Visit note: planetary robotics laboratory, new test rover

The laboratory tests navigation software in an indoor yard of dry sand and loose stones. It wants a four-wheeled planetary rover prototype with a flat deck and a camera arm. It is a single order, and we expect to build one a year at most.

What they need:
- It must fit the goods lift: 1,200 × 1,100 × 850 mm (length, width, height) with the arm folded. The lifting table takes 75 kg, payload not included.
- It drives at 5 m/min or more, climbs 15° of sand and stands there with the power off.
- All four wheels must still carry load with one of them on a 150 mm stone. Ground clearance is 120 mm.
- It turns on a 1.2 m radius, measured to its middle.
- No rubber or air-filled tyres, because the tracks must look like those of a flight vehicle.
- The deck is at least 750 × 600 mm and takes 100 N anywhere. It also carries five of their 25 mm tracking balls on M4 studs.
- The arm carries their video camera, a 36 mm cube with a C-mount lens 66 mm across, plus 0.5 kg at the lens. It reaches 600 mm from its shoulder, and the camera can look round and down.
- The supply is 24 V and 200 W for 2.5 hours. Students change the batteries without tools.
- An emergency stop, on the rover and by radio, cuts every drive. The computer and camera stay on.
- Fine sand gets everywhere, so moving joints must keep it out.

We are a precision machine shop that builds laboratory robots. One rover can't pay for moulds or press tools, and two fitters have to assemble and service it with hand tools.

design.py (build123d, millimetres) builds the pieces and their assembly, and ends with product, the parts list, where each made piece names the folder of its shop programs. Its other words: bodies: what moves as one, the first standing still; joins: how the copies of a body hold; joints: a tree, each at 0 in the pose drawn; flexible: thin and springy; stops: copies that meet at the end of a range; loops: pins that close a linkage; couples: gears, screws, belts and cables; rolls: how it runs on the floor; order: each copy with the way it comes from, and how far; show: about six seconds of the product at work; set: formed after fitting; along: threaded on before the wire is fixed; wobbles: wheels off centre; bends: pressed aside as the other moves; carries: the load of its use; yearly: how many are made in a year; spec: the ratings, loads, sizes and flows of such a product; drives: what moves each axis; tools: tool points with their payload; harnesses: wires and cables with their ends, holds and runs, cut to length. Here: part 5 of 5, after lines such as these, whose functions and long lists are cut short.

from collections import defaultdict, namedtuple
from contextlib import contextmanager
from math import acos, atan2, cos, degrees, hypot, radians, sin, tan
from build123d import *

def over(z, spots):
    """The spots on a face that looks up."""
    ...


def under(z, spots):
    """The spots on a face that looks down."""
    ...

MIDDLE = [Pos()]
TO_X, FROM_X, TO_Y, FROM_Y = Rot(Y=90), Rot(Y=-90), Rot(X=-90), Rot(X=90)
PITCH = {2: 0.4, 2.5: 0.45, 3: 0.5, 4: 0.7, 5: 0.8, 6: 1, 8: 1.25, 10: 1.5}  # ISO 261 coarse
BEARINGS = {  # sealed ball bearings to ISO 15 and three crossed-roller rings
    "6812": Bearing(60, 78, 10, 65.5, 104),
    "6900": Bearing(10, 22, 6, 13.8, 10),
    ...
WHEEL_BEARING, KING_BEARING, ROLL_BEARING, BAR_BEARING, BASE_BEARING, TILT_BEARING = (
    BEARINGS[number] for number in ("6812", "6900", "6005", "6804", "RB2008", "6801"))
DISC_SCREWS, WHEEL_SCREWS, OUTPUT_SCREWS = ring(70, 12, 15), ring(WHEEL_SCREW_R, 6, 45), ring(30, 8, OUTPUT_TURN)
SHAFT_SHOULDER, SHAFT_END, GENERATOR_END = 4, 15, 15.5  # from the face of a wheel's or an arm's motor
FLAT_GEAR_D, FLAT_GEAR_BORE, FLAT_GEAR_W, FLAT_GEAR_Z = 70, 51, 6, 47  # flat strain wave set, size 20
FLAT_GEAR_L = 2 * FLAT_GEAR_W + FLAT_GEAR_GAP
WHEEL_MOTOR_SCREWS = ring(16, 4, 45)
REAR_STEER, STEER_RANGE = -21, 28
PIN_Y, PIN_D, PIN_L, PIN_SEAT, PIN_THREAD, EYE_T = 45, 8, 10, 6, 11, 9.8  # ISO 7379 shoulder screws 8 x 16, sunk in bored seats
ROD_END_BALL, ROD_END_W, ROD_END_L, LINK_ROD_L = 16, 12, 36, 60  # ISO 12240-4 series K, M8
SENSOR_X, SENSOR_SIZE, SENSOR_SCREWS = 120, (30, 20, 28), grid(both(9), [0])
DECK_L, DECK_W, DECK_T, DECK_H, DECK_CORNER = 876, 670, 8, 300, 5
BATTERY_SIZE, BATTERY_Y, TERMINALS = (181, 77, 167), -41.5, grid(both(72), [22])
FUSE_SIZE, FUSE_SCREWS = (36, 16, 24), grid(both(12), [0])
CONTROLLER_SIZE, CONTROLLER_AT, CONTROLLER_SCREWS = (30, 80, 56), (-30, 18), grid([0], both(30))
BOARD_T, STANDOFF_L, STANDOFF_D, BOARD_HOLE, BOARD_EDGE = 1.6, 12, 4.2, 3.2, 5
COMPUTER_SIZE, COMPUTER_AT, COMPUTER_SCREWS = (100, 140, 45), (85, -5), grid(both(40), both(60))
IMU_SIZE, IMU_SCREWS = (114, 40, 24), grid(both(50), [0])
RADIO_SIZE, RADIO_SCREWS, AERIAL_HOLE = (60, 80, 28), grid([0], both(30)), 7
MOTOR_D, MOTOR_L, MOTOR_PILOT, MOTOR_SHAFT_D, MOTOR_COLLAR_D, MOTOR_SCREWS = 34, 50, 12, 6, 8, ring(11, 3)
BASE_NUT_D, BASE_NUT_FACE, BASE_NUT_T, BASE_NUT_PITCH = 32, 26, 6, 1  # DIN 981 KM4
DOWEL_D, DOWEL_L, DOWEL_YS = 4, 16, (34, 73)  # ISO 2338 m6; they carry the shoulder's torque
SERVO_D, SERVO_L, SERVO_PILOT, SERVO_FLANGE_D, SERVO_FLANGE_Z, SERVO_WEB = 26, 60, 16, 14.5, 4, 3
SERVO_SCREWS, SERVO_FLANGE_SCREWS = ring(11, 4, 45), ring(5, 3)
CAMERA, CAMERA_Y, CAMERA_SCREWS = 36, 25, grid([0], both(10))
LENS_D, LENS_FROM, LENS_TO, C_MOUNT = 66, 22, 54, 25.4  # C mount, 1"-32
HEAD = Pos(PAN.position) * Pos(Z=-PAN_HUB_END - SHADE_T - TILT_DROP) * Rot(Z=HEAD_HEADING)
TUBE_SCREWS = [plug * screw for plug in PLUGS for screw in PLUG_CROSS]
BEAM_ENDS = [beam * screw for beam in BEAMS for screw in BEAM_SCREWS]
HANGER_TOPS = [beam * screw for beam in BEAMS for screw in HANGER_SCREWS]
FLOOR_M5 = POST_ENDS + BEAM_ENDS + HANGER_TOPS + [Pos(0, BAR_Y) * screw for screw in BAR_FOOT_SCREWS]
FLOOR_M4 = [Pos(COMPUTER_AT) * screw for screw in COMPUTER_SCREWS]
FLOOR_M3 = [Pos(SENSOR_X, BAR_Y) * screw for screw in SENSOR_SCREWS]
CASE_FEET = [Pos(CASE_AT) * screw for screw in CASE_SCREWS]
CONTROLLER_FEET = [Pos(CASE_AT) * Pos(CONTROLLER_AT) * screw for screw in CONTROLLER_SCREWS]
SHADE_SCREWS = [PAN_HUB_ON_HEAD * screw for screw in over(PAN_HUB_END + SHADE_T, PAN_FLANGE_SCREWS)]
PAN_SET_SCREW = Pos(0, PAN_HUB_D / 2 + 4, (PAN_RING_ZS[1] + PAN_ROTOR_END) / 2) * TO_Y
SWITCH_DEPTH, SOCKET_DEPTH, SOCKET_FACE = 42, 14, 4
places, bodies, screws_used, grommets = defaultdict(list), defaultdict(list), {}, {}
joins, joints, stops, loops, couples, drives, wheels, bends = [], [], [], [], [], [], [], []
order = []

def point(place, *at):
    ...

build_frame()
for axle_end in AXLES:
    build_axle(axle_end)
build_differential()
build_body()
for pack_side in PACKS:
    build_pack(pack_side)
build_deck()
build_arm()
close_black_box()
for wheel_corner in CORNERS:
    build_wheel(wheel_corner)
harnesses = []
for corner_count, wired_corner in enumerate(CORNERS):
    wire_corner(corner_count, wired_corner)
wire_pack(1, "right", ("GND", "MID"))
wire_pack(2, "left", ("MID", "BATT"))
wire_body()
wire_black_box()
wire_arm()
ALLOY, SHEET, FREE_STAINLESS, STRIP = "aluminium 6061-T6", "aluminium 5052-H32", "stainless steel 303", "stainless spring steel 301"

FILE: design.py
MADE = {  # (material, finish): pieces
    (STRIP, "stainless steel"): ["Spring bow", "Tread band"],
    ("spring steel", "steel"): ["Thrust washer"],
    ("titanium grade 2", "titanium"): ["Tread plate"],
    (FREE_STAINLESS, "stainless steel"): ["Knuckle", "Motor flange", "Kingpin spacer", "Bearing spacer", "Pivot stub", "Hollow stub", "Lever post"],
    ("alloy steel 42CrMo4", "nickel"): ["Kingpin"],
    (ALLOY, "aluminium"): [
        "Wheel drum", "Hub", "Hub cap", "Seal ring", "Steering arm", "Left actuator bracket", "Right actuator bracket", "Fork", "Leg", "Bar hub",
        "Leg flange", "Axle box", "Hanger", "Differential bar", "Bar pivot", "Post", "Cross beam", "Arm foot", "Arm column", "Bearing retainer",
        "Turret", "Shoulder housing", "Shoulder sleeve", "Shoulder can", "Upper arm", "Elbow sleeve", "Elbow spacer", "Elbow can", "Forearm",
        "Shoulder motor mount", "Elbow motor mount", "Tube plug", "Pan housing", "Pan hub", "Motor cheek", "Idler cheek", "Cradle", "Slip ring can", "Can cap"],
    (ALLOY, "black paint"): ["Black box"],
    (SHEET, "black paint"): ["Black box lid"],
    (ALLOY, "#b4bab6 paint"): ["Deck"],
    ("stainless steel 304", "white paint"): ["Wrist tube"],
    (SHEET, "aluminium"): ["Hub disc", "Stop disc", "Axle lid", "Floor", "Battery tray", "Battery strap", "Shade", "Upper arm cover", "Forearm cover"],
    (SHEET, "#8494a6 paint"): ["Right wall", "Left wall"],
    (SHEET, "#a5966e paint"): ["Side cover", "Front wall", "Rear wall"],
    ("FR4", "green plastic"): ["Axle board", "Power board"],
}


def female(spots, d, depth, pitch=None):
    return [{"male": False, "d": d, "pitch": pitch or PITCH[d], "from": point(spot), "to": point(spot, 0, 0, -depth)} for spot in spots]


def male(d, pitch, z0, z1):
    return [{"male": True, "d": d, "pitch": pitch, "from": [0, 0, z0], "to": [0, 0, z1]}]


def bought(name, finish, material, grams, threads=()):
    return {"bought": name, "finish": finish, "material": material, "grams": grams, "threads": list(threads)}


def steel(name, grams, threads=()):
    return bought(name, "steel", "steel", grams, threads)


def black(name, grams, threads=(), material="aluminium"):
    return bought(name, "black paint", material, grams, threads)


def plated(name, grams, threads=()):
    return bought(name, "nickel", "brass", grams, threads)


def bearing_kind(number):
    if number.startswith("R"):
        return f"preloaded crossed-roller bearing {number}" + " UU, sealed" * (BEARINGS[number] is BASE_BEARING)
    return f"sealed ball bearing {number} 2RS" + ", matched in pairs for preload" * (BEARINGS[number] is WHEEL_BEARING)


def socket_threads(d, pitch):
    return male(d, 1.5, 0, -SOCKET_DEPTH) + male(d, pitch, SOCKET_FACE, SOCKET_FACE + 8)


WHEEL_MOTOR = "geared DC servo motor 42 mm, 24 V 30 W, 4400 rpm, 5:1, IP65, with power-off brake, 500-line encoder and sealed lead"
WHEEL_GEAR = "flat strain wave gear set, size 20, 160:1"
ACTUATOR = ("in-line linear actuator 24 V 10 W, 300 N, 500 N peak, self-locking to 1000 N, 10 mm/s, stroke 47 between end stops, "
            "with end switches and 10k potentiometer")
ARM_MOTOR = "brushless servo gearmotor 34 mm, 24 V 12 W, 4700 rpm, 14:1, with brake, multi-turn absolute encoder and current-limiting CAN drive"
SERVO = "servo actuator 26 mm, 24 V 5 W, 1000:1, 1.5 N m, flange output on paired bearings, with absolute output encoder, CAN drive and switched terminator"
LATCH = "over-centre draw latch with arched spring wire bail, 45 mm"
ROD_END = "rod end M8 female, ISO 12240-4 series K"
PAN_RING, TILT_RING = "through-bore slip ring, bore 20, 8 ways, 2 A", "capsule slip ring 12.5 mm, 6 ways, 2 A"

product = {
    "name": "Four-wheeled planetary rover prototype",
    "yearly": 1,
    "pieces": {
        **{piece: {"folder": piece.lower().replace(" ", "_"), "material": material, "finish": finish}
           for (material, finish), pieces in MADE.items() for piece in pieces},
        # Cap and spline screws are zinc-plated class 10.9, the others A2-70; they go in with medium threadlocker, but for those of deck and lids.
        **{piece: {"bought": "{} M{}x{}".format(*size), "finish": "zinc steel" if size[0] == "ISO4762" else "stainless steel"}
           for piece, size in screws_used.items()},
        **{f"Bearing {number} {which} ring": steel(f"{bearing_kind(number)}, {size.bore} x {size.outside} x {size.width}", share * size.grams)
           for number, size in BEARINGS.items() for which, share in (("inner", 0.4), ("outer", 0.6))},
        **{f"{piece} size {size}": steel(f"strain wave gear set, {kind}, size {size}, 100:1", share * grams)
           for size, kind, grams in ((11, "cup type", 50), (14, "high-torque cup type", 90))
           for piece, share in (("Circular spline", 0.4), ("Flexspline", 0.2), ("Wave generator", 0.4))},
        "Standoff": {"bought": f"STANDOFF M3x{STANDOFF_L}"},
        "Rivet": {"bought": "RIVET 3x3"},
        "Lid screw": {"bought": "ISO10642 M3x10", "finish": "blackened steel"},
        "Spline screw class 10.9": {"bought": "ISO10642 M3x10", "finish": "zinc steel"},
        "Nut M3": {"bought": "ISO4032 M3"},
        "Nut M4": {"bought": "ISO4032 M4"},
        "Nut M5": {"bought": "ISO4032 M5"},
        "Dowel": {"bought": f"ISO2338 {DOWEL_D}x{DOWEL_L}"},
        "Link nut": {"bought": "ISO4032 M8"},
        "Link lock nut": {"bought": "ISO4035 M8"},
        "Link rod": {"bought": f"ROD M8x{LINK_ROD_L}"},
        "Magnet": {"bought": "MAGNET 6x3"},
        "Lock washer": steel("toothed lock washer DIN 6797 M3", 0.06),
        "Pivot washer": steel("washer ISO 7094 M6", 5.4),
        **{f"Large washer M{d}": steel(f"washer ISO 7093 M{d}", grams) for d, grams in ((3, 0.35), (4, 0.8))},
        "Tread rivet": {**bought("countersunk solid rivet DIN 661 2.5 x 8, A2", "stainless steel", "stainless steel 304", 0.3), "set": True},
        "Shoulder screw": steel("shoulder screw ISO 7379 8 x 16, M6", 14, male(6, PITCH[6], -PIN_SEAT, -PIN_SEAT - PIN_THREAD)),
        "Rod end": steel(ROD_END, 36, female([Pos(ROD_END_L, 0) * TO_X], 8, 16)),
        "Rod end ball": steel(ROD_END, 10),
        "Latch base": bought(LATCH, "stainless steel", "stainless steel 304", 6),
        "Latch lever": bought(LATCH, "stainless steel", "stainless steel 304", 5),
        "Latch bail": {**bought(LATCH, "stainless steel", STRIP, 1.2), "flexible": True},
        "Latch pin": bought(LATCH, "stainless steel", "stainless steel 304", 0.26),
        "Latch keeper": bought("angled keeper for a draw latch", "stainless steel", "stainless steel 304", 4.5),
        "Pack stud": bought("shoulder screw DIN 923 M5 x 2, A2", "stainless steel", "stainless steel 304", 3.5, male(5, PITCH[5], 0, -7)),
        "Tie mount": bought("self-adhesive cable tie mount 13 x 13", "white plastic", "ABS", 0.3),
        "Grommet": bought("split cable grommet for a 20 mm hole in a 4 mm wall", "black rubber", "rubber", 3.5),
        "Deep grommet": bought("split cable grommet that grips two cables, for a 20 mm hole in a 10 mm wall", "black rubber", "rubber", 5.4),
        "Boot": bought("bellows boot for a 52 mm hole and a 16 mm lever", "black rubber", "rubber EPDM", 11),
        "Small grommet": bought("push-in cable grommet for a 7 mm hole", "black rubber", "rubber", 0.25),
        "Hub seal": bought("shaft lip seal 70 x 78 x 5", "black rubber", "rubber NBR", 8),
        "Shoulder seal": bought("X-ring seal AS568-034, 53.70 x 1.78", "black rubber", "rubber NBR", 0.55),
        "Elbow seal": bought("X-ring seal AS568-031, 44.17 x 1.78", "black rubber", "rubber NBR", 0.45),
        "Base nut": steel("bearing lock nut DIN 981 KM4, M20 x 1", 19, female(under(0, MIDDLE), BASE_BEARING.bore, BASE_NUT_T, BASE_NUT_PITCH)),
        "Buffer": bought("polyurethane buffer 40 x 20, 95 Shore A, M8 female", "black rubber", "TPU", 50, female(MIDDLE, 8, 10)),
        "Marker": bought("reflective marker ball 25 mm, with M4 stud", "white plastic", "PA6", 6, male(4, PITCH[4], 0, 1 - DECK_T)),
        "Wheel motor": black(WHEEL_MOTOR, 470, female(WHEEL_MOTOR_SCREWS, 3, 6), "steel"),
        "Wheel motor shaft": steel(WHEEL_MOTOR, 20, female(over(SHAFT_END, MIDDLE), 4, 8)),
        "Wheel gear fixed spline": steel(WHEEL_GEAR, 85),
        "Wheel gear output spline": steel(WHEEL_GEAR, 95, female(over(FLAT_GEAR_L, OUTPUT_SCREWS), 4, FLAT_GEAR_W)),
        "Wheel wave generator": steel(WHEEL_GEAR, 110),
        "Steering motor": bought(ACTUATOR, "aluminium", "aluminium", 170),
        "Steering actuator": black(ACTUATOR, 260, material="steel"),
        "Steering rod": steel(ACTUATOR, 70),
        "Eye bush": steel("PTFE-lined plain bush ISO 3547, 8 x 10 x 6", 1.3),
        "Eye seal": bought("O-ring 8 x 1.5", "black rubber", "rubber NBR", 0.07),
        "Arm motor": black(ARM_MOTOR, 170, female(MOTOR_SCREWS, 3, 8)),
        "Arm motor shaft": steel(ARM_MOTOR, 8, female(over(SHAFT_END, MIDDLE), 3, 6)),
        "Wrist servo": black(SERVO, 95, female(SERVO_SCREWS, 2, 6)),
        "Wrist servo flange": steel(SERVO, 18, female(over(SERVO_FLANGE_Z, SERVO_FLANGE_SCREWS), 2.5, 7)),
        "Pan slip ring stator": black(PAN_RING, 25),
        "Pan slip ring rotor": bought(PAN_RING, "aluminium", "aluminium", 14, female([PAN_SET_SCREW], 3, 4)),
        "Tilt slip ring stator": black(TILT_RING, 5),
        "Tilt slip ring rotor": black(TILT_RING, 2),
        "Camera": bought("video camera 36 mm, C mount, 9 to 30 V, 2 W", "grey paint", "aluminium", 55,
                         female(CAMERA_SCREWS, 3, 6) + female(under(-CAMERA, MIDDLE), C_MOUNT, 6, 0.794)),
        "Lens": black("wide-angle lens, C mount", 130, male(C_MOUNT, 0.794, CAMERA / 2, CAMERA / 2 - 4)),
        "Battery": bought("LiFePO4 battery 12.8 V 24 Ah with protection circuit and thermistor", "dark grey plastic", "ABS", 2900,
                          female(over(BATTERY_SIZE[2], TERMINALS), 5, 10)),
        "Pack fuse": bought("blade fuse 32 V 10 A in a covered holder with leads", "black plastic", "PA6", 14, female(under(0, FUSE_SCREWS), 3, 8)),
        "Foam pad": bought("self-adhesive foam pad 25 x 25 x 4", "black rubber", "foam EPDM", 0.4),
        "Computer": black("fanless computer 9 to 36 V 15 W, with isolated CAN, video input, two 24 V inputs, Ethernet and USB", 700, female(under(0, COMPUTER_SCREWS), 4, 8)),
        "Radio": black("wireless Ethernet radio 12 V 4 W, with link-loss stop contact", 160, female(under(0, RADIO_SCREWS), 3, 8) + male(6.35, 0.706, 0, -10)),
        "Aerial": bought("stub aerial 2.4 GHz, SMA", "black plastic", "ABS", 6, female(under(0, MIDDLE), 6.35, 9, 0.706)),
        "Inertial sensor": bought("inertial measurement unit, USB, 5 V 0.5 W", "orange paint", "aluminium", 120, female(under(0, IMU_SCREWS), 3, 8)),
        "Bar sensor": black("linear Hall position sensor 3.3 V", 20, female(under(0, SENSOR_SCREWS), 3, 8)),
        "Arm controller": black("CANopen motion controller with video line driver and current-limited 12 V camera supply, 24 V 6 W", 150, female(under(0, CONTROLLER_SCREWS), 4, 8)),
        "Stop button": bought("latching emergency stop button 22 mm, 24 V 3 A", "red plastic", "PA6", 45, male(22, 1.5, 0, -12)),
        "Reset button": bought("push button 22 mm, normally open, 24 V 3 A", "blue plastic", "PA6", 35, male(22, 1.5, 0, -12)),
        "Main switch": bought("rotary main switch 22 mm, 32 V 20 A", "black plastic", "PA6", 45, male(22, 1.5, 0, -12)),
        **{f"Panel nut M{d}": plated(f"lock nut M{d} x 1.5", grams, female(under(0, MIDDLE), d, height, 1.5))
           for d, height, grams in ((12, 3, 2), (16, 3, 2.8), (22, 4, 8))},
        **{f"Gland M{d}": plated(f"cable gland, brass, M{d} x 1.5", 1.5 * d, male(d, 1.5, 0, -8)) for d in (12, 16)},
        "Pack socket": plated("round power socket, 2 poles, 16 A", 22, socket_threads(16, 1)),
        "Pack plug": black("round angled power plug, 2 poles, 16 A", 25, female(under(SOCKET_FACE, MIDDLE), 16, 9, 1)),
        "Case socket": plated("round panel socket, 8 poles, 5 A", 28, socket_threads(16, 1)),
        "Case plug": plated("round cable plug, 8 poles, 5 A", 70, female(under(SOCKET_FACE, MIDDLE), 16, 9, 1)),
        "Bus socket": plated("M12 panel socket, 5 poles", 14, socket_threads(12, 1)),
        "Bus terminator": plated("M12 CAN terminator plug, 120 ohms", 16, female(under(SOCKET_FACE, MIDDLE), 12, 9, 1)),
    },
    "bodies": bodies,
    "joins": joins,
    "joints": joints,
    "stops": stops,
    "loops": loops,
    "couples": couples,
    "bends": bends,
    "drives": drives,
    "rolls": {"along": [1, 0, 0], "wheels": wheels, "wobbles": True},  # the wheels run true, but ride up over each cleat
    "tools": [{"on": "Lens-1", "at": point(HEAD, LENS_TO, CAMERA_Y), "payload_kg": 0.5}],
    "carries": [{"on": ["Deck-1"], "newtons": 100}],
    "harnesses": harnesses,
    "order": order,
    "show": [
        {"move": {"rear right steering": -REAR_STEER, "rear left steering": -REAR_STEER}, "seconds": 0.6},
        {"move": {"roll": 200, "front roll": 6, "shoulder": 20, "elbow": -25}, "seconds": 0.9},
        {"move": {"roll": 400, "front roll": 0, "shoulder": 45, "elbow": -50}, "seconds": 0.9},
        {"move": {"arm base": -90, "shoulder": 115, "elbow": -115, "wrist roll": 130, "front right steering": 20, "front left steering": 26}, "seconds": 1.6},
        {"move": {"shoulder": 150, "elbow": -130, "wrist pitch": 70}, "seconds": 1.2},
        {"move": {"arm base": -135, "wrist roll": 90, "wrist pitch": 40}, "seconds": 1},
    ],
    "spec": {"grams": 60000, "volts": 24, "watts": 200, "run_hours": 2.5},
}
